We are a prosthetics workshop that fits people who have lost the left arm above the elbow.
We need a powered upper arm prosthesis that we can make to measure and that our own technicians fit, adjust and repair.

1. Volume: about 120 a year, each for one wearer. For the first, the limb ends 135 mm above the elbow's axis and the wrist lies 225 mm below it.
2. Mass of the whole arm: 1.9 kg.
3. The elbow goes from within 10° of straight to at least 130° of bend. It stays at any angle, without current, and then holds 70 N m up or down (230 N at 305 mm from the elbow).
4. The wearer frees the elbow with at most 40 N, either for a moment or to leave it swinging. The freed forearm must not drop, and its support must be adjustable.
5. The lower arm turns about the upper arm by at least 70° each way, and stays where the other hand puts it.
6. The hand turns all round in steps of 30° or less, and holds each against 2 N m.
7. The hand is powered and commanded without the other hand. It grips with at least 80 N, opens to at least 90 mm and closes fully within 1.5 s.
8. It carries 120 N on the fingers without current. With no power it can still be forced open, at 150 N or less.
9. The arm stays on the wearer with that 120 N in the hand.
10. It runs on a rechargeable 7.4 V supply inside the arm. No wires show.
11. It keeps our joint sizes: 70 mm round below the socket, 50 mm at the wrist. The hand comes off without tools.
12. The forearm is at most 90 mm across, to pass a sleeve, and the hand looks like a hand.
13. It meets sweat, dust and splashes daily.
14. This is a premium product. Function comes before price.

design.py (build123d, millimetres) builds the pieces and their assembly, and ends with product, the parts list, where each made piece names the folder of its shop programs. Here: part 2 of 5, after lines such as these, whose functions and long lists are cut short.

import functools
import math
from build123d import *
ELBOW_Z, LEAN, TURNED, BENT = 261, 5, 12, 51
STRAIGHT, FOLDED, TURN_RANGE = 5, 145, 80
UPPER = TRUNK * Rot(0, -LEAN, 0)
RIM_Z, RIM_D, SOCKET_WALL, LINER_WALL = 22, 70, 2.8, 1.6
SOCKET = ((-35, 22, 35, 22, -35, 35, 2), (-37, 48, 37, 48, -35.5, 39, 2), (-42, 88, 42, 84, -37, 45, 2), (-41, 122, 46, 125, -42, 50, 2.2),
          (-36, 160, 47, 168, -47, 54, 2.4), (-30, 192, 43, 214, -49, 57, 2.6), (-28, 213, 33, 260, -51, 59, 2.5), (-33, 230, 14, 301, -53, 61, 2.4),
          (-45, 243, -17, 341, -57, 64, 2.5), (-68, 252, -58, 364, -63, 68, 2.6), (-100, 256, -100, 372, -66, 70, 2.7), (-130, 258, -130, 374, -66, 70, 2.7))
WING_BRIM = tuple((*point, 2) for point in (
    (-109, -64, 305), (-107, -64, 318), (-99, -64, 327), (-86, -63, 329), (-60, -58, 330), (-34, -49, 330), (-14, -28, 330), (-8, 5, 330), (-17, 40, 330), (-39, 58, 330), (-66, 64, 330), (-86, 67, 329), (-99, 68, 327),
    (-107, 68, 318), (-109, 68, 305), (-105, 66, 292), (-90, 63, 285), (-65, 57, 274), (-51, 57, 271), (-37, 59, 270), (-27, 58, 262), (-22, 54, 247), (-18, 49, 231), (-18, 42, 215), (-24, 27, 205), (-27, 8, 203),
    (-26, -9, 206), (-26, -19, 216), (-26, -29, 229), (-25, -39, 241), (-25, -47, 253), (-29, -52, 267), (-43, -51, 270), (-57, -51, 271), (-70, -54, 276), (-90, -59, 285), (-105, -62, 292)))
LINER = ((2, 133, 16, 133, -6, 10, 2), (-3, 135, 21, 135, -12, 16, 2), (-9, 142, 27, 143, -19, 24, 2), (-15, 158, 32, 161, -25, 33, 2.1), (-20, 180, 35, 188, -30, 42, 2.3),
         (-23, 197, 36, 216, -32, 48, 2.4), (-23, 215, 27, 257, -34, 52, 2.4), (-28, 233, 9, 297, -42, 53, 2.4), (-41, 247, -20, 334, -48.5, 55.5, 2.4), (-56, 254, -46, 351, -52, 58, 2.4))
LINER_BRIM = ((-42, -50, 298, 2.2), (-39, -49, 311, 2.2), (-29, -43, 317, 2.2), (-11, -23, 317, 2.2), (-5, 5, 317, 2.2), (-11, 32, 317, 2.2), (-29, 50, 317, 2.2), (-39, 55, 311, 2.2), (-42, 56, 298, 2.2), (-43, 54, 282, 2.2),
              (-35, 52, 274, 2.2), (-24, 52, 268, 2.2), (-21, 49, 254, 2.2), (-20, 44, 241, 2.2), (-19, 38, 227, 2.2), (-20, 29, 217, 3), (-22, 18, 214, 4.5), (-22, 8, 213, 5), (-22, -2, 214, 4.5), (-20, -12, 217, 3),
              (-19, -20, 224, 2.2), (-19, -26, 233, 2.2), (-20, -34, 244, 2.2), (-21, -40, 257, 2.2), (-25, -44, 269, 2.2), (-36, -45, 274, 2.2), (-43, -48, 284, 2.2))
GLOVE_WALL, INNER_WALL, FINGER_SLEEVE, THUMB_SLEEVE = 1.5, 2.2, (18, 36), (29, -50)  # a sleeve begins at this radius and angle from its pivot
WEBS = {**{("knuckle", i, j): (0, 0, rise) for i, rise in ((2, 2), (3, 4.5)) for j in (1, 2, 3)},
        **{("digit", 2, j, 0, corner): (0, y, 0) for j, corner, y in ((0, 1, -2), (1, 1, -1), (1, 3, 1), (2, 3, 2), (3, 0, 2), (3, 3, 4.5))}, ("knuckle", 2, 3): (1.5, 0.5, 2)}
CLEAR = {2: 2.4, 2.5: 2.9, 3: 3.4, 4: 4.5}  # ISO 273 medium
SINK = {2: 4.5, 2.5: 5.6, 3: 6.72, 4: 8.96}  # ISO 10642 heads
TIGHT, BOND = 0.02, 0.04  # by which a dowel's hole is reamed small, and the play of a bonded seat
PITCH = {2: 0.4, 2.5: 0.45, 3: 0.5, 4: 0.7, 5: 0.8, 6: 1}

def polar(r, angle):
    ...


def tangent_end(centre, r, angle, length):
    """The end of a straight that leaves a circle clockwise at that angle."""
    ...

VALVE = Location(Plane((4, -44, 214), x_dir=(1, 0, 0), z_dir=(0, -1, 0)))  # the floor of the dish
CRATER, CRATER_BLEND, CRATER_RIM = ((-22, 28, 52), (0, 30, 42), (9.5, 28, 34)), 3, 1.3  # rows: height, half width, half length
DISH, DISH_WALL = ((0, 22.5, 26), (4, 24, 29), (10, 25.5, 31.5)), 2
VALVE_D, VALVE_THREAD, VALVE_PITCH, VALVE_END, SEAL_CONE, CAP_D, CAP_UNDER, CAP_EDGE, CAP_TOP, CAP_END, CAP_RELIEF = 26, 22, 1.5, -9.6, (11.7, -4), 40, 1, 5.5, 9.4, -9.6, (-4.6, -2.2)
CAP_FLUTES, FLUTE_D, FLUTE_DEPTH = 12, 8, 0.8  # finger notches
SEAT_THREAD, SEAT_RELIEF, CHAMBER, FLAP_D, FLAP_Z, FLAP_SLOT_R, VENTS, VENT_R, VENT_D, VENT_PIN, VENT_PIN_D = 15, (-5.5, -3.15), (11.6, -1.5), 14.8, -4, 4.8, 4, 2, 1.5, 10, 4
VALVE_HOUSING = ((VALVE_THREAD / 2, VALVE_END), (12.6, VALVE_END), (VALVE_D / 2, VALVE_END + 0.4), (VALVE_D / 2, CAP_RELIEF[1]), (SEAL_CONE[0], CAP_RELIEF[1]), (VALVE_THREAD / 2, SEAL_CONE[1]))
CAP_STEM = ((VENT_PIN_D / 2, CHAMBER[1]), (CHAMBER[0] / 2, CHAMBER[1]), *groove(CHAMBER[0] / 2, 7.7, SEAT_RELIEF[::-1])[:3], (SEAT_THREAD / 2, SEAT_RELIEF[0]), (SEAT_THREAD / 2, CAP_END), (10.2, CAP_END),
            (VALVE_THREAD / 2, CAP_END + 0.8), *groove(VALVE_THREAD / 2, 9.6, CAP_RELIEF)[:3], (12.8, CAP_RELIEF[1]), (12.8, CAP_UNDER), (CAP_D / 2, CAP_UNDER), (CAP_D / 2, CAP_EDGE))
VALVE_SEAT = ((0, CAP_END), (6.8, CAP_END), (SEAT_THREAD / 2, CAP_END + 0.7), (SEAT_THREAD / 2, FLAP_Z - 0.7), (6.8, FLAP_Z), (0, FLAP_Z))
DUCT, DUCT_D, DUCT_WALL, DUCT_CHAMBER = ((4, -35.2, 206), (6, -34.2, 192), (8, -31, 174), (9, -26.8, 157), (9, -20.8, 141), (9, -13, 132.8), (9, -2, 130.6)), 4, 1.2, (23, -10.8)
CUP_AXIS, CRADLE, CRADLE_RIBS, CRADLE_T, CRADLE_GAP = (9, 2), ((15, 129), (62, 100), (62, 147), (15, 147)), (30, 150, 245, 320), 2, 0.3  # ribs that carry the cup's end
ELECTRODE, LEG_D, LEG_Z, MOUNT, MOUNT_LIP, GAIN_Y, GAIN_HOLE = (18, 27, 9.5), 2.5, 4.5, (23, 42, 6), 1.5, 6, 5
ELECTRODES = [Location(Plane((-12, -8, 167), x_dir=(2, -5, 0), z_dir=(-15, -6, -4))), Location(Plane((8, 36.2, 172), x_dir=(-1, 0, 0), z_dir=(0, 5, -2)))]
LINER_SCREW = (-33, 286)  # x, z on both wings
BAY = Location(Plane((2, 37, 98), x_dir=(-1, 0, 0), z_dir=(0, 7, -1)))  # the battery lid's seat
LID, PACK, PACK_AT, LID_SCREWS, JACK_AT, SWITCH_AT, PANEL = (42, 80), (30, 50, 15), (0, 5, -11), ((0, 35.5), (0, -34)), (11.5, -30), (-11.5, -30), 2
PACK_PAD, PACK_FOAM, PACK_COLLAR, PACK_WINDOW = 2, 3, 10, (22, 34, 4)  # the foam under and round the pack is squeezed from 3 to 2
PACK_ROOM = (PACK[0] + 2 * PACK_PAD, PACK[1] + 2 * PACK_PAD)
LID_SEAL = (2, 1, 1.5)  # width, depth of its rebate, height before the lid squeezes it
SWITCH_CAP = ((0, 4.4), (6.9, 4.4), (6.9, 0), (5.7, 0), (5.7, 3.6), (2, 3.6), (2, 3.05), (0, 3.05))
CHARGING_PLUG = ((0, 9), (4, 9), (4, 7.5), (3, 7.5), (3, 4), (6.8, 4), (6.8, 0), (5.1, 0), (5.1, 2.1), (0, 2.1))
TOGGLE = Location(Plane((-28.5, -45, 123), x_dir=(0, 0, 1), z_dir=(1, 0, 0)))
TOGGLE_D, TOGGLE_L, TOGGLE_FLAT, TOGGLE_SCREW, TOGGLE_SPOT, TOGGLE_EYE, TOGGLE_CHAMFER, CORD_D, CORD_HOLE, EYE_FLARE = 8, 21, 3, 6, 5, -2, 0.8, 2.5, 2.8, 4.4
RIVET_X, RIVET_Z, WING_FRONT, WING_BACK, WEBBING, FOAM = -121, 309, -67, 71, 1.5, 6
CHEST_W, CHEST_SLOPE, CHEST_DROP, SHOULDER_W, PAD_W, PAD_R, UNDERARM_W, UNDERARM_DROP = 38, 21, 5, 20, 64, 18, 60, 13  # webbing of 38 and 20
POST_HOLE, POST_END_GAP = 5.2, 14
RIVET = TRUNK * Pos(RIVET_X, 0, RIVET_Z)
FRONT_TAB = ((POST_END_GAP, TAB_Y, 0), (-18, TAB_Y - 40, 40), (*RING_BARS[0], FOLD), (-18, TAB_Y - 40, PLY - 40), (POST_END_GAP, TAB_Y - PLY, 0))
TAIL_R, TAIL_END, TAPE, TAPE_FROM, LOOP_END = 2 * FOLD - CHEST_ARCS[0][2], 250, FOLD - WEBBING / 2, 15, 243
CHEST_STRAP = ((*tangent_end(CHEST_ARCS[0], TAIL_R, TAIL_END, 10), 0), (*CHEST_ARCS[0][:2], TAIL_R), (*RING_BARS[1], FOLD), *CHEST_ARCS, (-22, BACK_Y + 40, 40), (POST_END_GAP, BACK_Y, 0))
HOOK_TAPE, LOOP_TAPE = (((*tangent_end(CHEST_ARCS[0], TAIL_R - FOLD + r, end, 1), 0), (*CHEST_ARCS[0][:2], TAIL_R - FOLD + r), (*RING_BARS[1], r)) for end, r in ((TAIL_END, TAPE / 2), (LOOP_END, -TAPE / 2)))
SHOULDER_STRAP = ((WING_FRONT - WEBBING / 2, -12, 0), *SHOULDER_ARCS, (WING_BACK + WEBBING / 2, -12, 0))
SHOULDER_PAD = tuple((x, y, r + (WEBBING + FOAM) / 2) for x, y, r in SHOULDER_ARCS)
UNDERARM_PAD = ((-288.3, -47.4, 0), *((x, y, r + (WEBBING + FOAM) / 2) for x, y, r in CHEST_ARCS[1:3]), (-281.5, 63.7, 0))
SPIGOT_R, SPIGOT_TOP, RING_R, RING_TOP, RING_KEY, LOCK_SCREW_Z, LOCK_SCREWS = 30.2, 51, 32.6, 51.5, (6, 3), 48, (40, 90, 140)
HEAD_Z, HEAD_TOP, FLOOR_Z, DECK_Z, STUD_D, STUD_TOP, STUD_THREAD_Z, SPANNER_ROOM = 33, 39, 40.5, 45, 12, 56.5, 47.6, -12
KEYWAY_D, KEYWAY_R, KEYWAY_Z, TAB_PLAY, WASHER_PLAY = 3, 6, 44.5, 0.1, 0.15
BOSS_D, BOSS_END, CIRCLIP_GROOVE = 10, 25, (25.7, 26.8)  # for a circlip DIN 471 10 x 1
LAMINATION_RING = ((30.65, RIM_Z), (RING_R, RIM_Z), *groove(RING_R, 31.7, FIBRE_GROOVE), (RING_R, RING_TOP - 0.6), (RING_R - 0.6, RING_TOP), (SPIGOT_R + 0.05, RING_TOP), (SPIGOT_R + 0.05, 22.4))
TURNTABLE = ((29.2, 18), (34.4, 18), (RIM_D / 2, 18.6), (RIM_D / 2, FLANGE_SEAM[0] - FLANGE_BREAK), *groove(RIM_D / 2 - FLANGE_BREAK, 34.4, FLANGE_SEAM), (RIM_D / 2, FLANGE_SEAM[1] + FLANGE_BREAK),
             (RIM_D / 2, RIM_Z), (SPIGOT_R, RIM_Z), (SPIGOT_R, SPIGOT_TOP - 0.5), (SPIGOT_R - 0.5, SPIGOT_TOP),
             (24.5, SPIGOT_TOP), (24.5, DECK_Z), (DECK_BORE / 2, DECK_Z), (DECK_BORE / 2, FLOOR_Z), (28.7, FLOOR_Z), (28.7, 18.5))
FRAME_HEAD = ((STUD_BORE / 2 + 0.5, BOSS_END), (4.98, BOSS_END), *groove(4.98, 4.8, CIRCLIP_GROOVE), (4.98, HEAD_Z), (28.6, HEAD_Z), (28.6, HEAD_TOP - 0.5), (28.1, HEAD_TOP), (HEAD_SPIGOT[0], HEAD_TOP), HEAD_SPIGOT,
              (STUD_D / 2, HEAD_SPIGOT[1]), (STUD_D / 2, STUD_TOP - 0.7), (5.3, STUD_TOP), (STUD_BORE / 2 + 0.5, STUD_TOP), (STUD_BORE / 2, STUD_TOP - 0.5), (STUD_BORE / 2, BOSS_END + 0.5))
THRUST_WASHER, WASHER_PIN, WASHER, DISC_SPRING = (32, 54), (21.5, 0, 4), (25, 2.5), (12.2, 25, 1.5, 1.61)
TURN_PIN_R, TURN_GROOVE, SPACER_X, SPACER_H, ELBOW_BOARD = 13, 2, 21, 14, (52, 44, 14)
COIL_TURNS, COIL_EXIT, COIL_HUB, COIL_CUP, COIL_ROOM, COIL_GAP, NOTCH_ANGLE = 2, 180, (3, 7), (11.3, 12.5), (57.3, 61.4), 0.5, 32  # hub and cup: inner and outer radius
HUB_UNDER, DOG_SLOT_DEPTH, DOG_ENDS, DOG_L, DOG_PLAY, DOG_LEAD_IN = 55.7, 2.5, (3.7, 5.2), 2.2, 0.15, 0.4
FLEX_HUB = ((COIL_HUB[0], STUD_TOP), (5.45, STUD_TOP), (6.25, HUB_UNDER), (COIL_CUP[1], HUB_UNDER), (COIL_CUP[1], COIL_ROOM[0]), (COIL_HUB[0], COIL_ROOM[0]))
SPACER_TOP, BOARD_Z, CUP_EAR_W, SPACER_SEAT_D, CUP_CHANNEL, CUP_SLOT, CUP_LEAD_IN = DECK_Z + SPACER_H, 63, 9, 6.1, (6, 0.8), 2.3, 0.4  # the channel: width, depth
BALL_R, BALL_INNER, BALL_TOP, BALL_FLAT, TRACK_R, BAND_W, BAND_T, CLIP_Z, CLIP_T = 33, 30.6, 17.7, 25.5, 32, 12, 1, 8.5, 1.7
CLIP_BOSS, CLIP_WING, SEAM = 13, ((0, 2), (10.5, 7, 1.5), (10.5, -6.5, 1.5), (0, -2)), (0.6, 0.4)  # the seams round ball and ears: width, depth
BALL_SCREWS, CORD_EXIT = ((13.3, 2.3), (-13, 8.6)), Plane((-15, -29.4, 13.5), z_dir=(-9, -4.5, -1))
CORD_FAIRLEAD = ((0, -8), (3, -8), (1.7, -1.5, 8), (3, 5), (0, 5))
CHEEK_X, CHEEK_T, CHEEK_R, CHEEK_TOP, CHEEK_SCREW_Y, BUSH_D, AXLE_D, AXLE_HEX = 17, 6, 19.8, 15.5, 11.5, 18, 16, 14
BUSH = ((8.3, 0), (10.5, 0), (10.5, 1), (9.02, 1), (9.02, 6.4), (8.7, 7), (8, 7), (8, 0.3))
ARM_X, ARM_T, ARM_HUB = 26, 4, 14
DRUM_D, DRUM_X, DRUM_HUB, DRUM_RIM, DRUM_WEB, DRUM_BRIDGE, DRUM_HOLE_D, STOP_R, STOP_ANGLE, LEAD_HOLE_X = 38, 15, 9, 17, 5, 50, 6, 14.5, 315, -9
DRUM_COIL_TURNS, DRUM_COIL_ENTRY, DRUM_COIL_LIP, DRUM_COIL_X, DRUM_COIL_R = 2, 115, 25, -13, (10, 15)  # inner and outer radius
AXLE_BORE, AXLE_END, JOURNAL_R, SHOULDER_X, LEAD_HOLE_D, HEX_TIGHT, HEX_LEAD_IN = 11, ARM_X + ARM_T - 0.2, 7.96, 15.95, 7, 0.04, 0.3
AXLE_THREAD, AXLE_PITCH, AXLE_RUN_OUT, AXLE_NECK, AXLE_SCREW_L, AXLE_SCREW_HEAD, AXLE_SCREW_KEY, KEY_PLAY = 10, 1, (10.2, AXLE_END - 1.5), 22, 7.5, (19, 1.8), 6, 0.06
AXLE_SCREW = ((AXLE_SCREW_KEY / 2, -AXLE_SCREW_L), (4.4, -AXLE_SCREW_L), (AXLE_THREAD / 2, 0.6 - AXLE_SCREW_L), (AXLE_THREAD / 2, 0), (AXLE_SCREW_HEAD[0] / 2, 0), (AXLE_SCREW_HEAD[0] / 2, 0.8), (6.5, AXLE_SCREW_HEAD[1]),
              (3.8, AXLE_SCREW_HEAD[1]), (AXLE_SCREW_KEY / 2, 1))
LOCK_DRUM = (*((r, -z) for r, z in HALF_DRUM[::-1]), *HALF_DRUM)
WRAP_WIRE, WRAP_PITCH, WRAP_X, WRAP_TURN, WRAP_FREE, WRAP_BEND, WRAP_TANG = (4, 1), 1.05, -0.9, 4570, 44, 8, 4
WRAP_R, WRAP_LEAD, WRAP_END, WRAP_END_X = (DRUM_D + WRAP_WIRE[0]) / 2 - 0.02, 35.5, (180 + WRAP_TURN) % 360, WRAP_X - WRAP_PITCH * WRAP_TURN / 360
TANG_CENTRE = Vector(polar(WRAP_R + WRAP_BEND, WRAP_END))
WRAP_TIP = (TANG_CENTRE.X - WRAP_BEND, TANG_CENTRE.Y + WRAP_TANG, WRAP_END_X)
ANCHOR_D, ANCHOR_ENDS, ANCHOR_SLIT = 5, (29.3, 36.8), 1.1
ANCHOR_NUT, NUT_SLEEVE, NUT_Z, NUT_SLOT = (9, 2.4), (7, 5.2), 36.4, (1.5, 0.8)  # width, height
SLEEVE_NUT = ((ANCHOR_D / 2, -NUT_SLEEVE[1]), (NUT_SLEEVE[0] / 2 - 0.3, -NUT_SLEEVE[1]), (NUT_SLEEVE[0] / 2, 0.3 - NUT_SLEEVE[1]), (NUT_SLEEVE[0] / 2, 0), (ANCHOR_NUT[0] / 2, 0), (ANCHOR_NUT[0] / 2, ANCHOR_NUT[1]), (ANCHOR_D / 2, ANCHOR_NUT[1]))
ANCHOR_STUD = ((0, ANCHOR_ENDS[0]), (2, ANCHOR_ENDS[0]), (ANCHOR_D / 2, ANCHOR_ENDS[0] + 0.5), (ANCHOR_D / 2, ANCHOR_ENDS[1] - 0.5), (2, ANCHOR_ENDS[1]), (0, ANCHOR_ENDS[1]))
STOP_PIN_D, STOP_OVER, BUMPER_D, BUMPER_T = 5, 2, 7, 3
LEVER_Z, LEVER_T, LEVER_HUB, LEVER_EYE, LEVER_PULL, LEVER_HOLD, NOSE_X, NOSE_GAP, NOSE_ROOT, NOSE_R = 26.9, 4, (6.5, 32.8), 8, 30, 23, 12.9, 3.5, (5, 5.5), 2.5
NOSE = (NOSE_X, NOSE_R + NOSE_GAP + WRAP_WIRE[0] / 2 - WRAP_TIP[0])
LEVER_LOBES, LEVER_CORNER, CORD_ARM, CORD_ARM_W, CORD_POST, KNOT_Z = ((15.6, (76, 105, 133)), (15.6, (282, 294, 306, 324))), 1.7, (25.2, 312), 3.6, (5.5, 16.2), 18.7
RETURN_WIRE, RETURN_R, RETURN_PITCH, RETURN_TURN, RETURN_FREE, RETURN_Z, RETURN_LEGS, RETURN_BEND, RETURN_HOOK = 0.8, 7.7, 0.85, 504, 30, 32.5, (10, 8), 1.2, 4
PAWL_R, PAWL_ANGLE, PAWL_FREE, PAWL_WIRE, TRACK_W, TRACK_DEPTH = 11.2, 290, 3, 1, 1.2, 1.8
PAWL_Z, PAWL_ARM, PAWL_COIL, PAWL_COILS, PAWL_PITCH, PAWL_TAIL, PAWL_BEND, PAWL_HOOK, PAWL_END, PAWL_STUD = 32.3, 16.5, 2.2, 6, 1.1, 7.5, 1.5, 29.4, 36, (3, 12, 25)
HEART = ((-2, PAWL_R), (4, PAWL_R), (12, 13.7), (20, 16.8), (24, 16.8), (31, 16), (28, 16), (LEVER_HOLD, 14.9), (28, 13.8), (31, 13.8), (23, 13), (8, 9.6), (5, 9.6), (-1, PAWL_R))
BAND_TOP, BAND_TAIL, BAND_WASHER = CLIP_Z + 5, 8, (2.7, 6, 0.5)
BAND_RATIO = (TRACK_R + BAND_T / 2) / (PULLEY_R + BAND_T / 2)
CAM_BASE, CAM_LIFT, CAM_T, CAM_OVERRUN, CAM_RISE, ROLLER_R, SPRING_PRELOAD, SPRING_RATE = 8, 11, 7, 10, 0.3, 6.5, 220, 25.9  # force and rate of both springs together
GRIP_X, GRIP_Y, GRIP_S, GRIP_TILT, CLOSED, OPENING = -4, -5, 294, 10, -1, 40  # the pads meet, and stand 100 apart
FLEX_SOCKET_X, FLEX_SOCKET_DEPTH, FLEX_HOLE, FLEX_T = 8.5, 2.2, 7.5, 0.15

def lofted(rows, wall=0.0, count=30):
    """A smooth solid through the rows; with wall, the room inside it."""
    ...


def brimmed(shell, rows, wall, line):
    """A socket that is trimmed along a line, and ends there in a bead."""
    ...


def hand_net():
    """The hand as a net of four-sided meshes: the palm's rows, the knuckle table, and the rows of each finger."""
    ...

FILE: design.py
def hand_patches(depth, first):
    """Bezier nets of the Catmull-Clark surface that lies depth under the glove's outside, from the palm's row first on."""
    net, meshes, fans = hand_net()
    inner = lambda at, m: (at[m[0]] * len(fans[m[0]]) + (at[m[1]] + at[m[3]]) * 2 + at[m[2]]) / (len(fans[m[0]]) + 5)
    corner = lambda at, key: sum((inner(at, m) for m in fans[key]), Vector()) / len(fans[key])
    normal = lambda key: sum(((net[m[3]] - net[key]).cross(net[m[1]] - net[key]).normalized() for m in fans[key]), Vector()).normalized()
    wanted = {key: normal(key) * -depth for key in net}
    shift = dict(wanted)
    for _ in range(4):
        shift = {key: shift[key] + wanted[key] - corner(shift, key) if key[:2] != ("palm", 0) else shift[key] for key in net}
    shift.update({key: shift[key] + Vector(more) * depth / GLOVE_WALL for key, more in WEBS.items()})
    at = {key: net[key] + (Vector(d.X, d.Y, 0) if key[0] == "palm" and key[1] <= first + 1 else d) for key, d in shift.items()}
    edge = lambda a, b: sum((inner(at, m) for m in fans[a] if b in (m[1], m[3])), Vector()) / 2
    return {(a, b, c, d): [[corner(at, a), edge(a, b), edge(b, a), corner(at, b)],
                           [edge(a, d), inner(at, (a, b, c, d)), inner(at, (b, c, d, a)), edge(b, c)],
                           [edge(d, a), inner(at, (d, a, b, c)), inner(at, (c, d, a, b)), edge(c, b)],
                           [corner(at, d), edge(d, c), edge(c, d), corner(at, c)]]
            for a, b, c, d in meshes if a[0] != "palm" or a[1] >= first}


@functools.cache
def hand_skin(first, outside, inside=None):
    """The layer of the hand between two depths, open at the palm's row first; without inside, the whole solid."""
    layers = [hand_patches(depth, first) for depth in (outside, inside) if depth is not None]
    faces = [Face.make_bezier_surface(points) for layer in layers for points in layer.values()]
    hems = [Wire([Edge.make_bezier(*points[0]) for mesh, points in layer.items() if mesh[0][:2] == ("palm", first)]) for layer in layers]
    return Solid(Shell([*faces, Face(hems[0], hems[1:])])).fix()


# ---------------------------------------------------------------- sketches and places
def outline(corners, plane=Plane.XY):
    """A polygon; a third number rounds that corner."""
    with BuildSketch(plane) as sketch:
        Polygon(*[c[:2] for c in corners], align=None)
        for x, y, radius in (c for c in corners if len(c) == 3):
            fillet(sketch.vertices().sort_by_distance((x, y, 0))[0], radius)
    return sketch.sketch


def lathe(profile):
    """The half section (r, z) of a turned piece."""
    return outline(profile, Plane.XZ)


def arc_slot(radius, start, end, width):
    with BuildSketch() as sketch:
        with BuildLine(mode=Mode.PRIVATE) as middle:
            CenterArc((0, 0), radius, start, end - start)
        SlotArc(middle.edge(), width)
    return sketch.sketch


def ovals(rows, grow=0.0):
    return [Face(Wire([Edge.make_ellipse(long + grow, wide + grow, Plane((0, 0, z - grow), x_dir=(0, 1, 0), z_dir=(0, 0, 1)))])).moved(VALVE) for z, wide, long in rows]


def facing(point, way):
    """The place of a screw's head or a hole's mouth: z points out of the face."""
    return Location(Plane(point, z_dir=way))


def side(x, y=0.0, z=0.0, way=1):
    """The place of a piece whose own z lies along the elbow's axis."""
    return Location(Plane((x, y, z), x_dir=(0, 1, 0), z_dir=(way, 0, 0)))


def down(x=0.0, y=0.0, s=0.0):
    """The place of a piece whose own z runs down the forearm."""
    return Location(Plane((x, y, -s), x_dir=(1, 0, 0), z_dir=(0, 0, -1)))


def across(y=0.0):
    """The place of a plate in the hand: its own x and y are the hand's x and z."""
    return Location(Plane.XZ.offset(-y))


def surface(solid, start, way):
    """Where a line from outside first meets a solid, facing out along that line."""
    hits = [point for point, _ in solid.faces().sort_by(SortBy.AREA)[-1].find_intersection_points(Axis(start, way))]
    return facing(min(hits, key=lambda p: (p - Vector(start)).length), -Vector(way))


def tapped(d, depth):
    """A blind thread and the drilled hole under it, from z = 0 down."""
    core, end = (d - PITCH[d]) / 2, depth + 3 * PITCH[d]
    return Solid.revolve(lathe(((0, 0), (d / 2, 0), (d / 2, -depth), (core, -depth), (core, -end), (0, -end - 0.36 * core))).face(), 360, Axis.Z)


def sunk(d, depth, above=0.0):
    """The seat of a countersunk screw, with room over its head."""
    head, hole = SINK[d] / 2, CLEAR[d] / 2
    top = ((0, above), (head, above)) if above else ((0, 0),)
    return Solid.revolve(lathe((*top, (head, 0), (hole, hole - head), (hole, -depth), (0, -depth))).face(), 360, Axis.Z)


def bored(*steps):
    """A stepped hole from the top down: each diameter with the height where it begins, and the end."""
    heights = [z for _, z in steps[:-1]] + [steps[-1]]
    walls = [(d / 2, z) for k, (d, _) in enumerate(steps[:-1]) for z in heights[k:k + 2]]
    return Solid.revolve(lathe(((0, heights[0]), *walls, (0, heights[-1]))).face(), 360, Axis.Z)


def rod(d, z0, z1):
    return Solid.make_cylinder(d / 2, z1 - z0, Plane.XY.offset(z0))


def largest(shape):
    return shape.solids().sort_by(SortBy.VOLUME)[-1]


def course(stations):
    """The straights of a strap that is led round the stations, each as start, end and heading."""
    legs = []
    for (x0, y0, r0), (x1, y1, r1) in zip(stations, stations[1:]):
        heading = math.atan2(y1 - y0, x1 - x0) - math.asin((r1 - r0) / math.hypot(x1 - x0, y1 - y0))
        right = Vector(math.sin(heading), -math.cos(heading))
        legs.append((Vector(x0, y0) + right * r0, Vector(x1, y1) + right * r1, math.degrees(heading)))
    return legs


def strap_edge(stations, thickness):
    """A strap seen on its edge."""
    sides = []
    for shift in (thickness / 2, -thickness / 2):
        legs = [(a + Vector(*polar(shift, h - 90)), b + Vector(*polar(shift, h - 90)), h) for a, b, h in course(stations)]
        bends = [Edge.make_tangent_arc(before[1], polar(1, before[2]), after[0]) for before, after in zip(legs, legs[1:])]
        sides.append(([Edge.make_line(a, b) for a, b, _ in legs] + bends, legs[0][0], legs[-1][1]))
    (left, a, b), (right, c, d) = sides
    return Face(Wire([*left, *right, Edge.make_line(a, c), Edge.make_line(b, d)]))


def along(stations, leg, distance):
    """The place of a hole in a strap, so far along one of its straights."""
    start, _, heading = course(stations)[leg]
    return facing(start + Vector(*polar(distance, heading)), polar(1, heading - 90))


def cam_lift(bend):
    """The lift that stores in the springs what the forearm's weight gives up between full bend and this one."""
    if not STRAIGHT <= bend <= FOLDED:
        return CAM_LIFT + CAM_RISE * (STRAIGHT - bend) / CAM_OVERRUN if bend < STRAIGHT else 0
    cos = lambda a: math.cos(math.radians(a))
    energy = (SPRING_PRELOAD + SPRING_RATE * CAM_LIFT / 2) * CAM_LIFT * (cos(bend) - cos(FOLDED)) / (cos(STRAIGHT) - cos(FOLDED))
    return (math.sqrt(SPRING_PRELOAD ** 2 + 2 * SPRING_RATE * energy) - SPRING_PRELOAD) / SPRING_RATE


def cam_point(bend):
    centre = lambda b: Vector(*polar(CAM_BASE + ROLLER_R + cam_lift(b), 270 + (b - STRAIGHT) * BAND_RATIO))
    ahead = (centre(bend + 0.1) - centre(bend - 0.1)).normalized()
    return centre(bend) + Vector(-ahead.Y, ahead.X) * ROLLER_R


def in_grip(x, s):
    """A point of the hand, as x and z about the middle between the pivots."""
    point = (Rot(0, -GRIP_TILT, 0) * Pos(x - GRIP_X, 0, GRIP_S - s)).position
    return point.X, point.Z


def in_hand(x, z):
    """A point given about the middle between the pivots, as the hand's x and z."""
    point = (Pos(GRIP_X, 0, -GRIP_S) * Rot(0, GRIP_TILT, 0) * Pos(x, 0, z)).position
    return point.X, point.Z


# ---------------------------------------------------------------- socket and harness
@functools.cache
def socket_seats():
    """Seats of the screws in the outer socket: inner socket front and back, and the turntable's lock screws."""
    x, z = LINER_SCREW
    return [*(surface(lofted(SOCKET), (x, way * 90, z), (0, -way, 0)) * Pos(0, 0, -0.8) for way in (-1, 1)),
            *(surface(lofted(SOCKET), (*polar(90, angle), LOCK_SCREW_Z), (*polar(-1, angle), 0)) * Pos(0, 0, -0.6) for angle in LOCK_SCREWS)]


@functools.cache
def gain_seats():
    """Seats of the plugs over the electrodes' gain adjusters."""
    return [surface(lofted(SOCKET), (place * Pos(0, GAIN_Y, 60)).position, -Plane(place).z_dir) * Pos(0, 0, -1) for place in ELECTRODES]


WING_SEATS = [UPPER.inverse() * RIVET * facing((0, y, 0), (0, y, 0)) for y in (WING_FRONT, WING_BACK)]
TOGGLE_SEAT = TOGGLE * facing((0, -TOGGLE_FLAT, TOGGLE_SCREW), (0, 1, 0))
TOGGLE_MOUTHS = [facing((way * TOGGLE_D / 2, 0, TOGGLE_EYE), (way, 0, 0)) for way in (-1, 1)]
WING_GRIP, LINER_GRIP = 4.5, 2


def make_outer_socket():
    # the shop has no laminating, so it is sintered nylon
    with BuildPart() as cradle:
        for angle in CRADLE_RIBS:
            extrude(outline(CRADLE, Plane((*CUP_AXIS, 0), x_dir=polar(1, angle), z_dir=polar(1, angle - 90))), CRADLE_T / 2, both=True)
        add(lofted(LINER, -CRADLE_GAP), mode=Mode.SUBTRACT)
    with BuildPart() as backing:
        loft(ovals(DISH, DISH_WALL))
        add(cradle.part)
        with Locations(BAY * Pos(0, 0, -6)):
            Box(LID[0] + 5, LID[1] + 5, 30, align=(Align.CENTER, Align.CENTER, Align.MIN))
        with Locations(BAY * Pos(*PACK_AT) * Pos(0, 0, -PACK_PAD - 2)):
            Box(PACK_ROOM[0] + 4, PACK_ROOM[1] + 4, 12, align=(Align.CENTER, Align.CENTER, Align.MIN))
        add(rod(90, RIM_Z - 1, RING_TOP + 2.5))
        add(rod(11, -8, 0).moved(TOGGLE_SEAT * Pos(0, 0, -3)))
    with BuildPart() as socket:
        add(lofted(SOCKET))
        loft(ovals(CRATER))
        fillet(socket.edges(Select.LAST).sort_by(SortBy.LENGTH)[-1], CRATER_BLEND)
        loft(ovals(DISH), mode=Mode.SUBTRACT)
        fillet(socket.faces().filter_by(Plane(VALVE)).sort_by(Axis.Y)[0].edges(), CRATER_RIM)
        add(rod(11, -10, 1.3).moved(TOGGLE_SEAT))
        add(lofted(SOCKET, SOCKET_WALL) - backing.part, mode=Mode.SUBTRACT)
        add(brimmed(socket.part, SOCKET, SOCKET_WALL, WING_BRIM), mode=Mode.REPLACE)
        add([rod(24, -WING_GRIP, 0).moved(seat) - lofted(SOCKET, SOCKET_WALL / 2) for seat in WING_SEATS])
        add(rod(VALVE_D + 1, -5, 1).moved(VALVE), mode=Mode.SUBTRACT)
        # seat of the lamination ring, with the key that clocks it
        add([rod(2 * RING_R + 0.2, RIM_Z - 1, RING_TOP), rod(61, RIM_Z, RING_TOP + 4)], mode=Mode.SUBTRACT)
        with Locations((0, -RING_R, RING_TOP)):
            Box(RING_KEY[0] - 0.3, 3.6, 2 * RING_KEY[1] - 1.2)
        # battery bay
        with BuildSketch(Plane(BAY)):
            RectangleRounded(LID[0] + 0.5, LID[1] + 0.5, 6)
        extrude(amount=30, mode=Mode.SUBTRACT)
        with BuildSketch(Plane(BAY)):  # the seal's rebate
            RectangleRounded(LID[0] + 0.5, LID[1] + 0.5, 6)
            RectangleRounded(LID[0] - 2 * LID_SEAL[0], LID[1] - 2 * LID_SEAL[0], 3.8, mode=Mode.SUBTRACT)
        extrude(amount=-LID_SEAL[1], mode=Mode.SUBTRACT)
        with Locations(BAY * Pos(*PACK_AT) * Pos(0, 0, -PACK_PAD)):
            Box(*PACK_ROOM, 20, align=(Align.CENTER, Align.CENTER, Align.MIN), mode=Mode.SUBTRACT)
        with BuildSketch(Plane(BAY)):
            RectangleRounded(*PACK_WINDOW)
        extrude(amount=-20, mode=Mode.SUBTRACT)
        add([rod(d, -20, 1).moved(BAY * Pos(*at)) for at, d in ((JACK_AT, 12), (SWITCH_AT, 13))], mode=Mode.SUBTRACT)
        add([rod(4, -7, 1).moved(BAY * Pos(*at)) for at in LID_SCREWS], mode=Mode.SUBTRACT)
        # the saddle that keeps the cord fitting from turning
        add((rod(TOGGLE_D + 0.2, -TOGGLE_L, TOGGLE_L).moved(TOGGLE) & rod(14, 0, 3).moved(TOGGLE_SEAT)), mode=Mode.SUBTRACT)
        # screw seats
        add(rod(3.5, -6, 1).moved(TOGGLE_SEAT), mode=Mode.SUBTRACT)
        for seat in WING_SEATS:
            add(bored((POST_HOLE, 1), (10, -3), -9).moved(seat), mode=Mode.SUBTRACT)
        for seat in socket_seats()[:2]:
            add(rod(12, -9, -LINER_GRIP).moved(seat), mode=Mode.SUBTRACT)
            add(bored((8.4, 5), (CLEAR[4], 0), -9).moved(seat), mode=Mode.SUBTRACT)
        add([sunk(4, 8, 3).moved(seat) for seat in socket_seats()[2:]], mode=Mode.SUBTRACT)
        add([bored((GAIN_HOLE + 2.4, 4), (GAIN_HOLE, 0), -5).moved(seat) for seat in gain_seats()], mode=Mode.SUBTRACT)
    return socket.part


def duct(d):
    with BuildPart() as pipe:
        with BuildLine():
            path = Spline(*DUCT)
        with BuildSketch(Plane(path @ 0, z_dir=path % 0)):
            Circle(d / 2)
        sweep()
    return pipe.part


def make_inner_socket():
    port = Pos(*DUCT[-1])
    with BuildPart() as liner:
        add(lofted(LINER))
        for place in ELECTRODES:
            with BuildSketch(Plane(place).offset(MOUNT[2])):
                RectangleRounded(MOUNT[0] + 4, MOUNT[1] + 4, 7)
            extrude(amount=-MOUNT[2] - 10)
        add(rod(VALVE_D + 5, -22, CAP_RELIEF[1]).moved(VALVE))
        add([rod(10, -LINER_GRIP - 12, -LINER_GRIP).moved(seat) for seat in socket_seats()[:2]])
        add([duct(DUCT_D + 2 * DUCT_WALL), rod(DUCT_D + 4, -3.8, 3).moved(port)])
        add(lofted(LINER, LINER_WALL) - rod(80, 120, LINER[0][1] + LINER_WALL), mode=Mode.SUBTRACT)
        add(brimmed(liner.part, LINER, LINER_WALL, LINER_BRIM), mode=Mode.REPLACE)
        for place in ELECTRODES:
            with BuildSketch(Plane(place).offset(MOUNT[2] + 1)):
                RectangleRounded(*MOUNT[:2], 5)
            extrude(amount=-MOUNT[2] - 12, mode=Mode.SUBTRACT)
        add(bored((VALVE_D + 0.1, 0), (DUCT_CHAMBER[0], VALVE_END), DUCT_CHAMBER[1]).moved(VALVE), mode=Mode.SUBTRACT)
        add([duct(DUCT_D), rod(DUCT_D + 0.6, -2.4, 6).moved(port)], mode=Mode.SUBTRACT)
        add([rod(5, -LINER_GRIP - 5.2, 0).moved(seat) for seat in socket_seats()[:2]], mode=Mode.SUBTRACT)
    return liner.part


def make_battery_lid():
    with BuildPart() as lid:
        with BuildSketch():
            RectangleRounded(*LID, 5.8)
        extrude(amount=20)
        add(lofted(SOCKET).moved(BAY.inverse()), mode=Mode.INTERSECT)
        with Locations(PACK_AT):
            Box(*PACK_ROOM, PACK[2], align=(Align.CENTER, Align.CENTER, Align.MIN), mode=Mode.SUBTRACT)
        for at, d in ((JACK_AT, 8.2), (SWITCH_AT, 7.2)):
            add([rod(d, -1, 20).moved(Pos(*at)), rod(13.5, PANEL, 20).moved(Pos(*at))], mode=Mode.SUBTRACT)
        add([sunk(3, 7, 12).moved(Pos(*at, 5)) for at in LID_SCREWS], mode=Mode.SUBTRACT)
    return lid.part


def make_lid_seal():
    """A strip of closed-cell foam, squeezed by a third under the lid's edge."""
    with BuildPart() as seal:
        with BuildSketch():
            RectangleRounded(*LID, 5.8)
            RectangleRounded(LID[0] - 2 * LID_SEAL[0], LID[1] - 2 * LID_SEAL[0], 3.8, mode=Mode.SUBTRACT)
        extrude(amount=LID_SEAL[2])
    return seal.part


def make_switch_cap():
    return turned(SWITCH_CAP)


def make_charging_plug():
    return turned(CHARGING_PLUG)


def make_battery_pad():
    with BuildPart() as pad:
        with BuildSketch():
            RectangleRounded(*PACK[:2], 2)
            with Locations((-PACK_AT[0], -PACK_AT[1])):
                RectangleRounded(*PACK_WINDOW, mode=Mode.SUBTRACT)
        extrude(amount=PACK_FOAM)
    return pad.part

def make_battery_collar():
    with BuildPart() as collar:
        with BuildSketch():
            RectangleRounded(PACK_ROOM[0] + 1, PACK_ROOM[1] + 1, 2)
            Rectangle(PACK[0] - 1, PACK[1] - 1, mode=Mode.SUBTRACT)
        extrude(amount=PACK_COLLAR)
    return collar.part


def make_valve_housing():
    with BuildPart() as housing:
        revolve(lathe(VALVE_HOUSING), Axis.Z)
    return housing.part


def make_valve_seat():
    """A pin spanner turns it by its vents."""
    with BuildPart() as seat:
        revolve(lathe(VALVE_SEAT), Axis.Z)
        with PolarLocations(VENT_R, VENTS):
            Hole(VENT_D / 2)
    return seat.part


FLUTE_PLACES = [polar((CAP_D + FLUTE_D) / 2 - FLUTE_DEPTH, 360 * k / CAP_FLUTES) for k in range(CAP_FLUTES)]


def plain_cap():
    with BuildPart() as cap:
        with BuildSketch(Plane.XZ):
            with BuildLine():
                Polyline((VENT_PIN_D / 2, CAP_TOP), *CAP_STEM)
                TangentArc((VENT_PIN_D / 2, CAP_TOP), CAP_STEM[-1], tangent=(1, 0))
            make_face()
        revolve(axis=Axis.Z)
    return cap.part


def make_valve_cap():
    with BuildPart() as cap:
        add(plain_cap())
        with Locations(*FLUTE_PLACES):
            Hole(FLUTE_D / 2)
    return cap.part


def make_valve_flap():
    """Its rim is squeezed 15% between seat and cap; its middle hangs on three webs and lifts off the vents."""
    with BuildPart() as flap:
        with BuildSketch():
            Circle(FLAP_D / 2)
            for k in range(3):
                add(arc_slot(FLAP_SLOT_R, 120 * k, 120 * k + 85, 1), mode=Mode.SUBTRACT)
        extrude(amount=1)
    return flap.part


def make_electrode_mount():
    """Its wall is squeezed by a sixth between electrode and socket."""
    with BuildPart() as mount:
        with BuildSketch():
            RectangleRounded(MOUNT[0] + 0.7, MOUNT[1] + 1.6, 5.4)
        extrude(amount=MOUNT[2])
        with BuildSketch(Plane.XY.offset(MOUNT[2])):
            RectangleRounded(MOUNT[0] + 3, MOUNT[1] + 3, 6.5)
        extrude(amount=MOUNT_LIP)
        with BuildSketch():
            RectangleRounded(ELECTRODE[0] - 0.3, ELECTRODE[1] - 0.3, 3.85)
        extrude(amount=10, mode=Mode.SUBTRACT)
        with BuildSketch(Plane.XY.offset(LEG_Z - LEG_D / 2)):
            SlotOverall(MOUNT[1] - 2, LEG_D - 0.1, rotation=90)
        extrude(amount=10, mode=Mode.SUBTRACT)
    return mount.part


def make_cord_fitting():
    with BuildPart() as toggle:
        Cylinder(TOGGLE_D / 2, TOGGLE_L)
        chamfer(toggle.edges().filter_by(GeomType.CIRCLE), TOGGLE_CHAMFER)
        with Locations((0, -TOGGLE_FLAT, 0)):
            Box(TOGGLE_D, 2, TOGGLE_L + 2, align=(Align.CENTER, Align.MAX, Align.CENTER), mode=Mode.SUBTRACT)
        with Locations(*TOGGLE_MOUTHS):
            CounterSinkHole(CORD_HOLE / 2, EYE_FLARE / 2, TOGGLE_D / 2, 90)
        with Locations(facing((0, 0, TOGGLE_SCREW), (0, 1, 0))):
            Hole(CLEAR[2.5] / 2)
        add(rod(TOGGLE_SPOT, TOGGLE_FLAT, 5).moved(facing((0, 0, TOGGLE_SCREW), (0, 1, 0))), mode=Mode.SUBTRACT)
    return toggle.part


def webbing(stations, width, holes=(), drop=0.0, thickness=WEBBING):
    """holes: on which straight, how far along it, and the diameter."""
    with BuildPart() as strap:
        extrude(strap_edge(stations, thickness).moved(Pos(0, 0, -drop)), width / 2, both=True)
        for leg, distance, d in holes:
            add(rod(d, -0.6 * thickness, 0.6 * thickness).moved(along(stations, leg, distance)), mode=Mode.SUBTRACT)
    return strap.part


def end_holes(stations, distance):
    """Holes for the binding posts, so far from each end of a strap."""
    start, end, _ = course(stations)[-1]
    return (0, distance, POST_HOLE), (len(stations) - 2, (end - start).length - distance, POST_HOLE)


TAB_HOLES, CHEST_HOLES, SHOULDER_HOLES = end_holes(FRONT_TAB, POST_END_GAP), end_holes(CHEST_STRAP, POST_END_GAP)[1:], end_holes(SHOULDER_STRAP, -SHOULDER_STRAP[0][1])


def make_front_tab():
    return webbing(FRONT_TAB, CHEST_W, TAB_HOLES, CHEST_DROP)


def make_chest_strap():
    return webbing(CHEST_STRAP, CHEST_W, CHEST_HOLES, CHEST_DROP)


def tape_course(stations):
    """A tape follows the strap, and ends short of the ring."""
    _, end, heading = course(stations)[-1]
    return *stations[:-1], tuple(end - Vector(polar(TAPE_FROM, heading)))


def make_hook_tape():
    return webbing(tape_course(HOOK_TAPE), CHEST_W, (), CHEST_DROP, TAPE)


def make_loop_tape():
    return webbing(tape_course(LOOP_TAPE), CHEST_W, (), CHEST_DROP, TAPE)


def make_shoulder_strap():
    return webbing(SHOULDER_STRAP, SHOULDER_W, SHOULDER_HOLES)


def make_underarm_pad():
    return webbing(UNDERARM_PAD, UNDERARM_W, (), UNDERARM_DROP, FOAM)


def make_shoulder_pad():
    with BuildPart() as pad:
        extrude(strap_edge(SHOULDER_PAD, FOAM), PAD_W / 2, both=True)
        fillet(pad.edges().filter_by(lambda e: abs(e.length - FOAM) < 0.01).group_by(Axis.Y)[0], PAD_R)
    return pad.part


# ---------------------------------------------------------------- turntable
LOCK_HOLES = [facing((0, 0, LOCK_SCREW_Z), (*polar(1, angle), 0)) for angle in LOCK_SCREWS]


def make_lamination_ring():
    with BuildPart() as ring:
        revolve(lathe(LAMINATION_RING), Axis.Z)
        add([rod(CLEAR[4], 25, 35).moved(place) for place in LOCK_HOLES], mode=Mode.SUBTRACT)
        with Locations((0, -RING_R, RING_TOP)):
            Box(RING_KEY[0], 10, 2 * RING_KEY[1], mode=Mode.SUBTRACT)
    return ring.part


def make_turntable():
    with BuildPart() as table:
        revolve(lathe(TURNTABLE), Axis.Z)
        extrude(arc_slot(TURN_PIN_R, 90 - TURN_RANGE, 90 + TURN_RANGE, STOP_PIN_D + 0.2).moved(Pos(0, 0, FLOOR_Z)), TURN_GROOVE, dir=(0, 0, 1), mode=Mode.SUBTRACT)
        with GridLocations(2 * SPACER_X, 0, 2, 1):
            Hole(1.5)
        with Locations((0, SPANNER_ROOM, DECK_Z)):
            Box(RIM_D, RIM_D, 10, align=(Align.CENTER, Align.MAX, Align.MIN), mode=Mode.SUBTRACT)
        add([rod(4, 23, 31).moved(place) for place in LOCK_HOLES], mode=Mode.SUBTRACT)
    return table.part


CHEEK_SCREWS = [(a * (CHEEK_X + CHEEK_T / 2), b * CHEEK_SCREW_Y) for a in (-1, 1) for b in (-1, 1)]
WRAP_SIDES, PAWL = [Rot(0, 0, angle) for angle in (0, 180)], Rot(0, 0, PAWL_ANGLE) * Pos(PAWL_R + 0.1, 0)
ANCHORS = [place * Pos(WRAP_X, -WRAP_R) for place in WRAP_SIDES]
PAWL_POST, PAWL_FOOT = PAWL * Pos(PAWL_COIL, -PAWL_ARM), PAWL * Pos(0, -PAWL_ARM - PAWL_TAIL)
HEAD_HOLES = (*((place, NUT_SLEEVE[0] + 0.2) for place in ANCHORS), (PAWL_FOOT, PAWL_WIRE + 0.2))
HEAD_PINS = ((Pos(0, TURN_PIN_R), STOP_PIN_D - TIGHT), (Pos(*WASHER_PIN[:2]), WASHER_PIN[2] - TIGHT), (PAWL_POST, PAWL_STUD[0] - TIGHT))


def keyways(play=0.0):
    """Two round-bottomed ways that open outward; with play, the tabs that lie in them."""
    with BuildSketch() as sketch:
        with PolarLocations(KEYWAY_R + KEYWAY_D / 2, 2):
            SlotCenterToCenter(KEYWAY_D, KEYWAY_D - 2 * play)
    return sketch.sketch


def make_frame_head():
    with BuildPart() as head:
        revolve(lathe(FRAME_HEAD), Axis.Z)
        extrude(keyways().moved(Pos(0, 0, KEYWAY_Z)), STUD_TOP - KEYWAY_Z, dir=(0, 0, 1), mode=Mode.SUBTRACT)
        with Locations((0, 0, STUD_TOP)):
            Box(STUD_D, KEYWAY_D, 2 * DOG_SLOT_DEPTH, mode=Mode.SUBTRACT)
        add([sunk(4, 7, 1).moved(Pos(x, y, HEAD_TOP - 0.2)) for x, y in CHEEK_SCREWS], mode=Mode.SUBTRACT)
        add([rod(d, HEAD_Z, FLOOR_Z).moved(place) for place, d in (*HEAD_HOLES, *HEAD_PINS)], mode=Mode.SUBTRACT)
        add([rod(ANCHOR_NUT[0] + 0.2, NUT_Z, HEAD_TOP).moved(place) for place in ANCHORS], mode=Mode.SUBTRACT)
    return head.part


def make_keyed_washer():
    with BuildPart() as washer:
        with BuildSketch():
            Circle(WASHER[0] / 2)
            Circle(STUD_D / 2 + WASHER_PLAY, mode=Mode.SUBTRACT)
            add(keyways(TAB_PLAY))
        extrude(amount=WASHER[1])
    return washer.part


def make_flex_hub():
    with BuildPart() as hub:
        revolve(lathe(FLEX_HUB), Axis.Z)
        with BuildSketch(Plane.XY.offset(COIL_ROOM[0])) as barrel:
            add(arc_slot(sum(COIL_HUB) / 2, COIL_EXIT + NOTCH_ANGLE, COIL_EXIT + 360 - NOTCH_ANGLE, COIL_HUB[1] - COIL_HUB[0]))
        extrude(barrel.sketch, COIL_ROOM[1] - COIL_ROOM[0] - COIL_GAP)
        with BuildSketch(Plane.XY.offset(STUD_TOP)) as dogs:
            with PolarLocations(sum(DOG_ENDS) / 2, 2):
                Rectangle(DOG_ENDS[1] - DOG_ENDS[0], KEYWAY_D - 2 * DOG_PLAY)
        extrude(dogs.sketch, -DOG_L)
        chamfer(hub.edges().filter_by(Axis.X).group_by(Axis.Z)[0], DOG_LEAD_IN)
    return hub.part


def make_flex_cup():
    # Its ears sit on the spacers and carry the elbow board
    rim = COIL_ROOM[0] + COIL_GAP
    with BuildPart() as cup:
        with BuildSketch(Plane.XY.offset(rim)):
            Circle(COIL_CUP[1])
            SlotCenterToCenter(2 * SPACER_X, CUP_EAR_W)
        extrude(amount=BOARD_Z - rim)
        add(rod(2 * COIL_CUP[0], rim, COIL_ROOM[1]), mode=Mode.SUBTRACT)
        with Locations(*[facing((way * SPACER_X, 0, rim), (0, 0, -1)) for way in (-1, 1)]):
            CounterSinkHole(SPACER_SEAT_D / 2, SPACER_SEAT_D / 2 + CUP_LEAD_IN, SPACER_TOP - rim, 90)
            Hole(CLEAR[3] / 2)
        with Locations(Pos(0, 0, BOARD_Z) * Rot(0, 0, COIL_EXIT) * Pos(COIL_CUP[0], 0)):
            Box(COIL_CUP[0] + FLEX_HOLE / 2, *CUP_CHANNEL, align=(Align.MAX, Align.CENTER, Align.MAX), mode=Mode.SUBTRACT)
            Box(CUP_SLOT, CUP_CHANNEL[0], BOARD_Z - COIL_ROOM[1], align=(Align.MAX, Align.CENTER, Align.MAX), mode=Mode.SUBTRACT)
    return cup.part


def clock_spring(layer, count=24):
    """Body, point and heading along one flexible circuit, by the cup's channel and slot and the coil to the hub's notch. layer: 0 the inner circuit, 1 the outer."""
    off, z, notch = (layer + 1) * FLEX_T, sum(COIL_ROOM) / 2, TURNED + COIL_EXIT - 360 * COIL_TURNS
    inner, outer, end = COIL_HUB[1] + off, COIL_CUP[0] - 3 * FLEX_T + off, notch + NOTCH_ANGLE
    on_arc = lambda body, centre, r, angle: (body, tuple(Vector(*centre, z) + Vector(polar(r, angle))), (*polar(1, angle - 90), 0))
    channel = [("socket", (*polar(r, COIL_EXIT), BOARD_Z - CUP_CHANNEL[1] + FLEX_T + off), (*polar(1, COIL_EXIT), 0)) for r in (COIL_HUB[0], COIL_CUP[0] - CUP_SLOT)]
    slot = ("socket", (*polar(outer, COIL_EXIT), COIL_ROOM[1] - COIL_GAP), (0, 0, -1))
    coil = [on_arc("socket" if k < count / 2 else "ball", (0, 0), outer + (inner - outer) * k / count, COIL_EXIT + (end - COIL_EXIT) * k / count) for k in (0.3, *range(1, count + 1))]
    lip = [on_arc("ball", polar(sum(COIL_HUB) / 2, end), (COIL_HUB[1] - COIL_HUB[0]) / 2 + off, notch - angle) for angle in (10, 50, 90)]
    return [*channel, slot, *coil, *lip]


def make_elbow_board():
    with BuildPart() as board:
        with BuildSketch():
            RectangleRounded(*ELBOW_BOARD)
            with GridLocations(2 * SPACER_X, 0, 2, 1):
                Circle(1.6, mode=Mode.SUBTRACT)
            Circle(FLEX_HOLE / 2, mode=Mode.SUBTRACT)
        extrude(amount=1.6)
    return board.part


# ---------------------------------------------------------------- elbow
CLIP_SEAT = Location(Plane.XZ) * Pos(0, CLIP_Z, TRACK_R)
BUMPER_ANGLE = STOP_ANGLE + math.degrees(2 * math.asin((BUMPER_D + STOP_PIN_D) / 4 / STOP_R))


def make_ball():
    dome = lambda r, top: Solid.make_sphere(r, angle2=0).fuse(rod(2 * r, 0, top))
    slab = lambda x: Solid.make_box(2 * x, 80, 80, Plane((-x, -40, -40)))
    with BuildPart() as ball:
        add(dome(BALL_R, BALL_TOP))
        add(slab(BALL_FLAT), mode=Mode.INTERSECT)
        add(tube(2 * (BALL_R - SEAM[1]), 3 * BALL_R, -SEAM[0] / 2, SEAM[0] / 2), mode=Mode.SUBTRACT)
        # the band's track
        with BuildSketch(Plane.YZ):
            with BuildLine():
                Polyline((-TRACK_R, 0), (-TRACK_R, BAND_TOP + 0.3), (-45, BAND_TOP + 0.3), (-45, -45), polar(45, 300), polar(TRACK_R, 300))
                ThreePointArc(polar(TRACK_R, 300), polar(TRACK_R, 240), (-TRACK_R, 0))
            make_face()
        extrude(amount=BAND_W / 2 + 0.3, both=True, mode=Mode.SUBTRACT)
        add((dome(BALL_INNER, BALL_TOP + 1) & slab(CHEEK_X + CHEEK_T + 0.1)) - rod(8, -5, 3).moved(CLIP_SEAT), mode=Mode.SUBTRACT)
        with BuildSketch(Plane.YZ):
            with Locations((0, 15)):
                SlotCenterToCenter(30, AXLE_D + 1, rotation=90)
        extrude(amount=40, both=True, mode=Mode.SUBTRACT)
        add([sunk(3, 3, 1).moved(place) for place in BALL_SEATS], mode=Mode.SUBTRACT)
        add([rod(4, -6, 2).moved(CLIP_SEAT), turned(CORD_FAIRLEAD).moved(Location(CORD_EXIT))], mode=Mode.SUBTRACT)
    return ball.part


BALL_SEATS = [side(way * (BALL_FLAT - 0.1), y, z, way) for way in (-1, 1) for y, z in BALL_SCREWS]


def make_band_clip():
    """It lies on the band, curved to the ball, and its z is the screw's axis."""
    with BuildPart() as clip:
        with BuildSketch(Plane.XY.offset(-6)):
            add(outline(CLIP_WING))
            mirror(about=Plane.YZ)
            Circle(CLIP_BOSS / 2)
        extrude(amount=12)
        with Locations((0, 0, -TRACK_R)):
            Cylinder(BALL_R + 0.1 + CLIP_T, 20, rotation=(90, 0, 0), mode=Mode.INTERSECT)
            Cylinder(BALL_R + 0.1, 20, rotation=(90, 0, 0), mode=Mode.SUBTRACT)
        with Locations((0, 0, BAND_T)):
            Box(BAND_W + 0.4, 20, 10, align=(Align.CENTER, Align.CENTER, Align.MAX), mode=Mode.SUBTRACT)
        add(sunk(3, 5, 2).moved(Pos(0, 0, CLIP_HEAD)), mode=Mode.SUBTRACT)
    return clip.part


CLIP_HEAD = 3
CHEEK_THREADS = [(facing((way * CHEEK_SCREW_Y, HEAD_Z, CHEEK_T / 2), (0, 1, 0)), 4, 9.5) for way in (-1, 1)]


def make_cheek():
    with BuildPart() as cheek:
        with BuildSketch() as plan:
            Circle(CHEEK_R)
            Rectangle(2 * CHEEK_TOP, HEAD_Z, align=(Align.CENTER, Align.MIN))
            fillet(plan.vertices().filter_by(lambda v: 1 < v.Y < HEAD_Z - 1), 10)
            Circle(BUSH_D / 2, mode=Mode.SUBTRACT)
            with Locations(*BALL_SCREWS):
                Circle(1.5, mode=Mode.SUBTRACT)
            add(arc_slot(STOP_R, STOP_ANGLE - (FOLDED - STRAIGHT) + 0.8, STOP_ANGLE + STOP_OVER - 0.8, STOP_PIN_D + 0.4), mode=Mode.SUBTRACT)  # the stop pin's slot
        extrude(amount=CHEEK_T)
        add(rod(BUMPER_D, CHEEK_T - BUMPER_T, CHEEK_T).moved(Pos(*polar(STOP_R, BUMPER_ANGLE))), mode=Mode.SUBTRACT)
        add([tapped(d, depth).moved(place) for place, d, depth in CHEEK_THREADS], mode=Mode.SUBTRACT)
    return cheek.part


def turned(profile):
    with BuildPart() as piece:
        revolve(lathe(profile), Axis.Z)
    return piece.part


def make_bush():
    return turned(BUSH)


def make_bumper():
    with BuildPart() as bumper:
        Cylinder(BUMPER_D / 2 + 0.1, BUMPER_T, align=(Align.CENTER, Align.CENTER, Align.MIN))
    return bumper.part


DRUM_PIN, DRUM_POCKET_R = polar(STOP_R, STOP_ANGLE + STRAIGHT), (DRUM_HUB + DRUM_RIM) / 2
LEAD_HOLE = facing((0, 0, LEAD_HOLE_X), (*polar(-1, STOP_ANGLE + STRAIGHT), 0))
DRUM_HOLES = [polar(DRUM_POCKET_R, STOP_ANGLE + STRAIGHT + 60 * k) for k in range(1, 6)]


def make_lock_drum():
    """The leads coil in the ring-shaped pocket of its inner end, and go on through the hub and the hollow axle. A bridge across the outer pocket holds the stop pin."""
    pocket = arc_slot(DRUM_POCKET_R, STOP_ANGLE + STRAIGHT + DRUM_BRIDGE, STOP_ANGLE + STRAIGHT + 360 - DRUM_BRIDGE, DRUM_RIM - DRUM_HUB)
    with BuildPart() as drum:
        revolve(lathe(LOCK_DRUM), Axis.Z)
        for way in (-1, 1):
            with BuildSketch(Plane.XY.offset(way * ARM_X)):
                Circle(AXLE_D)
                RegularPolygon((AXLE_HEX + HEX_TIGHT) / 2, 6, major_radius=False, mode=Mode.SUBTRACT)
            extrude(amount=way * ARM_T, mode=Mode.SUBTRACT)
        extrude(pocket.moved(Pos(0, 0, DRUM_WEB / 2)), DRUM_X, dir=(0, 0, 1), mode=Mode.SUBTRACT)
        with BuildSketch(Plane.XY.offset(-DRUM_WEB / 2)):
            Circle(DRUM_RIM)
            Circle(DRUM_HUB, mode=Mode.SUBTRACT)
        extrude(amount=-DRUM_X, mode=Mode.SUBTRACT)
        add([rod(DRUM_HOLE_D, -DRUM_X, DRUM_X).moved(Pos(*at)) for at in DRUM_HOLES], mode=Mode.SUBTRACT)
        add(rod(STOP_PIN_D - TIGHT, -DRUM_X, DRUM_X).moved(Pos(*DRUM_PIN)), mode=Mode.SUBTRACT)
        add(rod(LEAD_HOLE_D, 0, DRUM_D).moved(LEAD_HOLE), mode=Mode.SUBTRACT)
    return drum.part


def drum_coil(layer, count=24):
    """Body, point and heading along one flexible circuit, down the inner cheek and round the drum's hub to its lead hole; z is the elbow's axis. layer: 0 the inner circuit, 1 the outer."""
    off, hole = (layer + 1) * FLEX_T, STOP_ANGLE + STRAIGHT - BENT - 180 + 360 * DRUM_COIL_TURNS
    start, end = Vector(DRUM_COIL_R[1] + off, DRUM_COIL_ENTRY, DRUM_COIL_X), Vector(DRUM_COIL_R[0] + off, hole - DRUM_COIL_LIP, LEAD_HOLE_X)
    on_coil = lambda body, r, angle, z: (body, (*polar(r, angle), z), (*polar(1, angle + 90), 0))
    cheek = [("ball", (*polar(r, DRUM_COIL_ENTRY), off - CHEEK_X), (*polar(-1, DRUM_COIL_ENTRY), 0)) for r in (WRAP_R, DRUM_RIM)]
    mouth = ("ball", (*polar(DRUM_COIL_R[1] + off, DRUM_COIL_ENTRY), -DRUM_X), (0, 0, 1))
    return [*cheek, mouth, *[on_coil("ball" if k < count / 2 else "forearm", *(start + (end - start) * k / count)) for k in (0.3, *range(1, count + 1))]]


def make_axle_screw():
    """Once the inner one is tight, the leads are drawn out through a sleeve in its key's hexagon."""
    with BuildPart() as piece:
        revolve(lathe(AXLE_SCREW), Axis.Z)
        with BuildSketch():
            RegularPolygon((AXLE_SCREW_KEY + KEY_PLAY) / 2, 6, major_radius=False)
        extrude(amount=AXLE_SCREW_L, both=True, mode=Mode.SUBTRACT)
    return piece.part


def make_wrap_spring():
    """Straight lead, coils, and the tang that the lever pushes."""
    turns = [Edge.make_helix(WRAP_PITCH, WRAP_PITCH * min(WRAP_TURN - start, 360) / 360, WRAP_R, (0, 0, WRAP_PITCH * start / 360)) for start in range(0, WRAP_TURN, 360)]
    coils = Wire([turn.mirror(Plane.XY).moved(Pos(0, 0, WRAP_X) * Rot(0, 0, 180)) for turn in turns])
    with BuildPart() as spring:
        with BuildSketch(Plane((-WRAP_R, 0, WRAP_X), x_dir=(1, 0, 0), z_dir=(0, 1, 0))) as wire:
            Rectangle(*WRAP_WIRE)
        sweep(wire.sketch, coils, is_frenet=True)
        extrude(wire.sketch, WRAP_LEAD)
        with BuildSketch(Plane.XY.offset(WRAP_END_X)):
            with Locations(TANG_CENTRE):
                Circle(WRAP_BEND + WRAP_WIRE[0] / 2)
                Circle(WRAP_BEND - WRAP_WIRE[0] / 2, mode=Mode.SUBTRACT)
                Polygon((0, 0), (-20, 0), polar(20, 180 + WRAP_END), align=None, mode=Mode.INTERSECT)
            with Locations(WRAP_TIP[:2]):
                Rectangle(WRAP_WIRE[0], WRAP_TANG, align=(Align.CENTER, Align.MAX))
        extrude(amount=WRAP_WIRE[1] / 2, both=True)
    return spring.part


def make_spring_stud():
    with BuildPart() as stud:
        revolve(lathe(ANCHOR_STUD), Axis.Z)
        with Locations((0, 0, WRAP_LEAD)):
            Box(ANCHOR_SLIT, 10, 10, align=(Align.CENTER, Align.CENTER, Align.MAX), mode=Mode.SUBTRACT)
    return stud.part


def make_spring_nut():
    """A forked driver turns it."""
    with BuildPart() as nut:
        revolve(lathe(SLEEVE_NUT), Axis.Z)
        with Locations((0, 0, ANCHOR_NUT[1])):
            Box(10, NUT_SLOT[0], 2 * NUT_SLOT[1], mode=Mode.SUBTRACT)
    return nut.part


HEART_LINE = [polar(r, PAWL_ANGLE + pull) for pull, r in HEART]
KNOT = facing((*polar(*CORD_ARM), KNOT_Z), (*polar(1, CORD_ARM[1] - LEVER_PULL / 2 - 90), 0))
RETURN_FROM = 90 - math.degrees(math.acos((RETURN_R + (RETURN_WIRE + STOP_PIN_D) / 2) / TURN_PIN_R))
RETURN_TO, RETURN_LOW, RETURN_HOLE = RETURN_FROM - RETURN_TURN, RETURN_Z - RETURN_PITCH * RETURN_TURN / 360, 1.5
RETURN_TIP, RETURN_FOOT = (*tangent_end((0, 0), RETURN_R, RETURN_FROM, -RETURN_LEGS[0]), RETURN_Z), (*tangent_end((0, 0), RETURN_R, RETURN_TO, RETURN_LEGS[1]), RETURN_LOW - RETURN_HOOK)
RETURN_SEAT = Pos(*tangent_end((0, 0), RETURN_R, RETURN_TO, RETURN_LEGS[1] - (RETURN_HOLE - RETURN_WIRE) / 2), LEVER_Z + LEVER_T)

def make_lever_spring():
    """A leg on the stop pin, the coils, and a leg whose hook stands in the lever."""
    root = Plane((*polar(RETURN_R, RETURN_FROM), RETURN_Z), z_dir=polar(1, RETURN_FROM + 90))
    with BuildPart() as spring:
        with BuildSketch(root) as wire:
            Circle(RETURN_WIRE / 2)
        sweep(wire.sketch, Edge.make_helix(RETURN_PITCH, RETURN_Z - RETURN_LOW, RETURN_R).moved(Pos(0, 0, RETURN_Z) * Rot(0, 0, RETURN_FROM) * Rot(180, 0, 0)), is_frenet=True)
        extrude(wire.sketch, RETURN_LEGS[0])
        with BuildLine():
            FilletPolyline(RETURN_FOOT, (*RETURN_FOOT[:2], RETURN_LOW), (*polar(RETURN_R, RETURN_TO), RETURN_LOW), radius=RETURN_BEND)
        with BuildSketch(Plane(RETURN_FOOT)) as hook:
            Circle(RETURN_WIRE / 2)
        sweep(hook.sketch)
    return spring.part


def make_lock_lever():
    with BuildSketch() as plan:
        for way, (r, angles) in zip((1, -1), LEVER_LOBES):
            Polygon(Vector(NOSE_ROOT) * way, Vector(NOSE) * way, *[polar(r, angle) for angle in angles], polar(6, angles[-1] - 10), align=None)
        offset(amount=NOSE_R)
        Circle(LEVER_EYE)
        SlotCenterPoint(Vector(polar(*CORD_ARM)) / 2, polar(*CORD_ARM), CORD_ARM_W)
        with Locations(polar(*CORD_ARM)):
            Circle(CORD_POST[0] / 2 + 0.25)
        offset(amount=LEVER_CORNER)  # out and back in rounds the inside corners
        offset(amount=-LEVER_CORNER)
        add(arc_slot(TURN_PIN_R, 90.4, 89.6 + LEVER_PULL, STOP_PIN_D + 0.2), mode=Mode.SUBTRACT)
    with BuildPart() as lever:
        extrude(plan.sketch.moved(Pos(0, 0, LEVER_Z)), LEVER_T, dir=(0, 0, 1))
        add([rod(2 * LEVER_HUB[0], LEVER_Z, LEVER_HUB[1]), rod(CORD_POST[0], CORD_POST[1], LEVER_Z).moved(Pos(*polar(*CORD_ARM)))])
        add([rod(BOSS_D, LEVER_Z, LEVER_HUB[1]), rod(CORD_HOLE, -4, 4).moved(KNOT), rod(RETURN_HOLE, -LEVER_T, 0).moved(RETURN_SEAT)], mode=Mode.SUBTRACT)
        with BuildSketch(Plane.XY.offset(LEVER_Z + LEVER_T)):
            for a, b in zip(HEART_LINE, HEART_LINE[1:]):
                SlotCenterPoint(((a[0] + b[0]) / 2, (a[1] + b[1]) / 2), b, TRACK_W)
        extrude(amount=-TRACK_DEPTH, mode=Mode.SUBTRACT)
    return lever.part
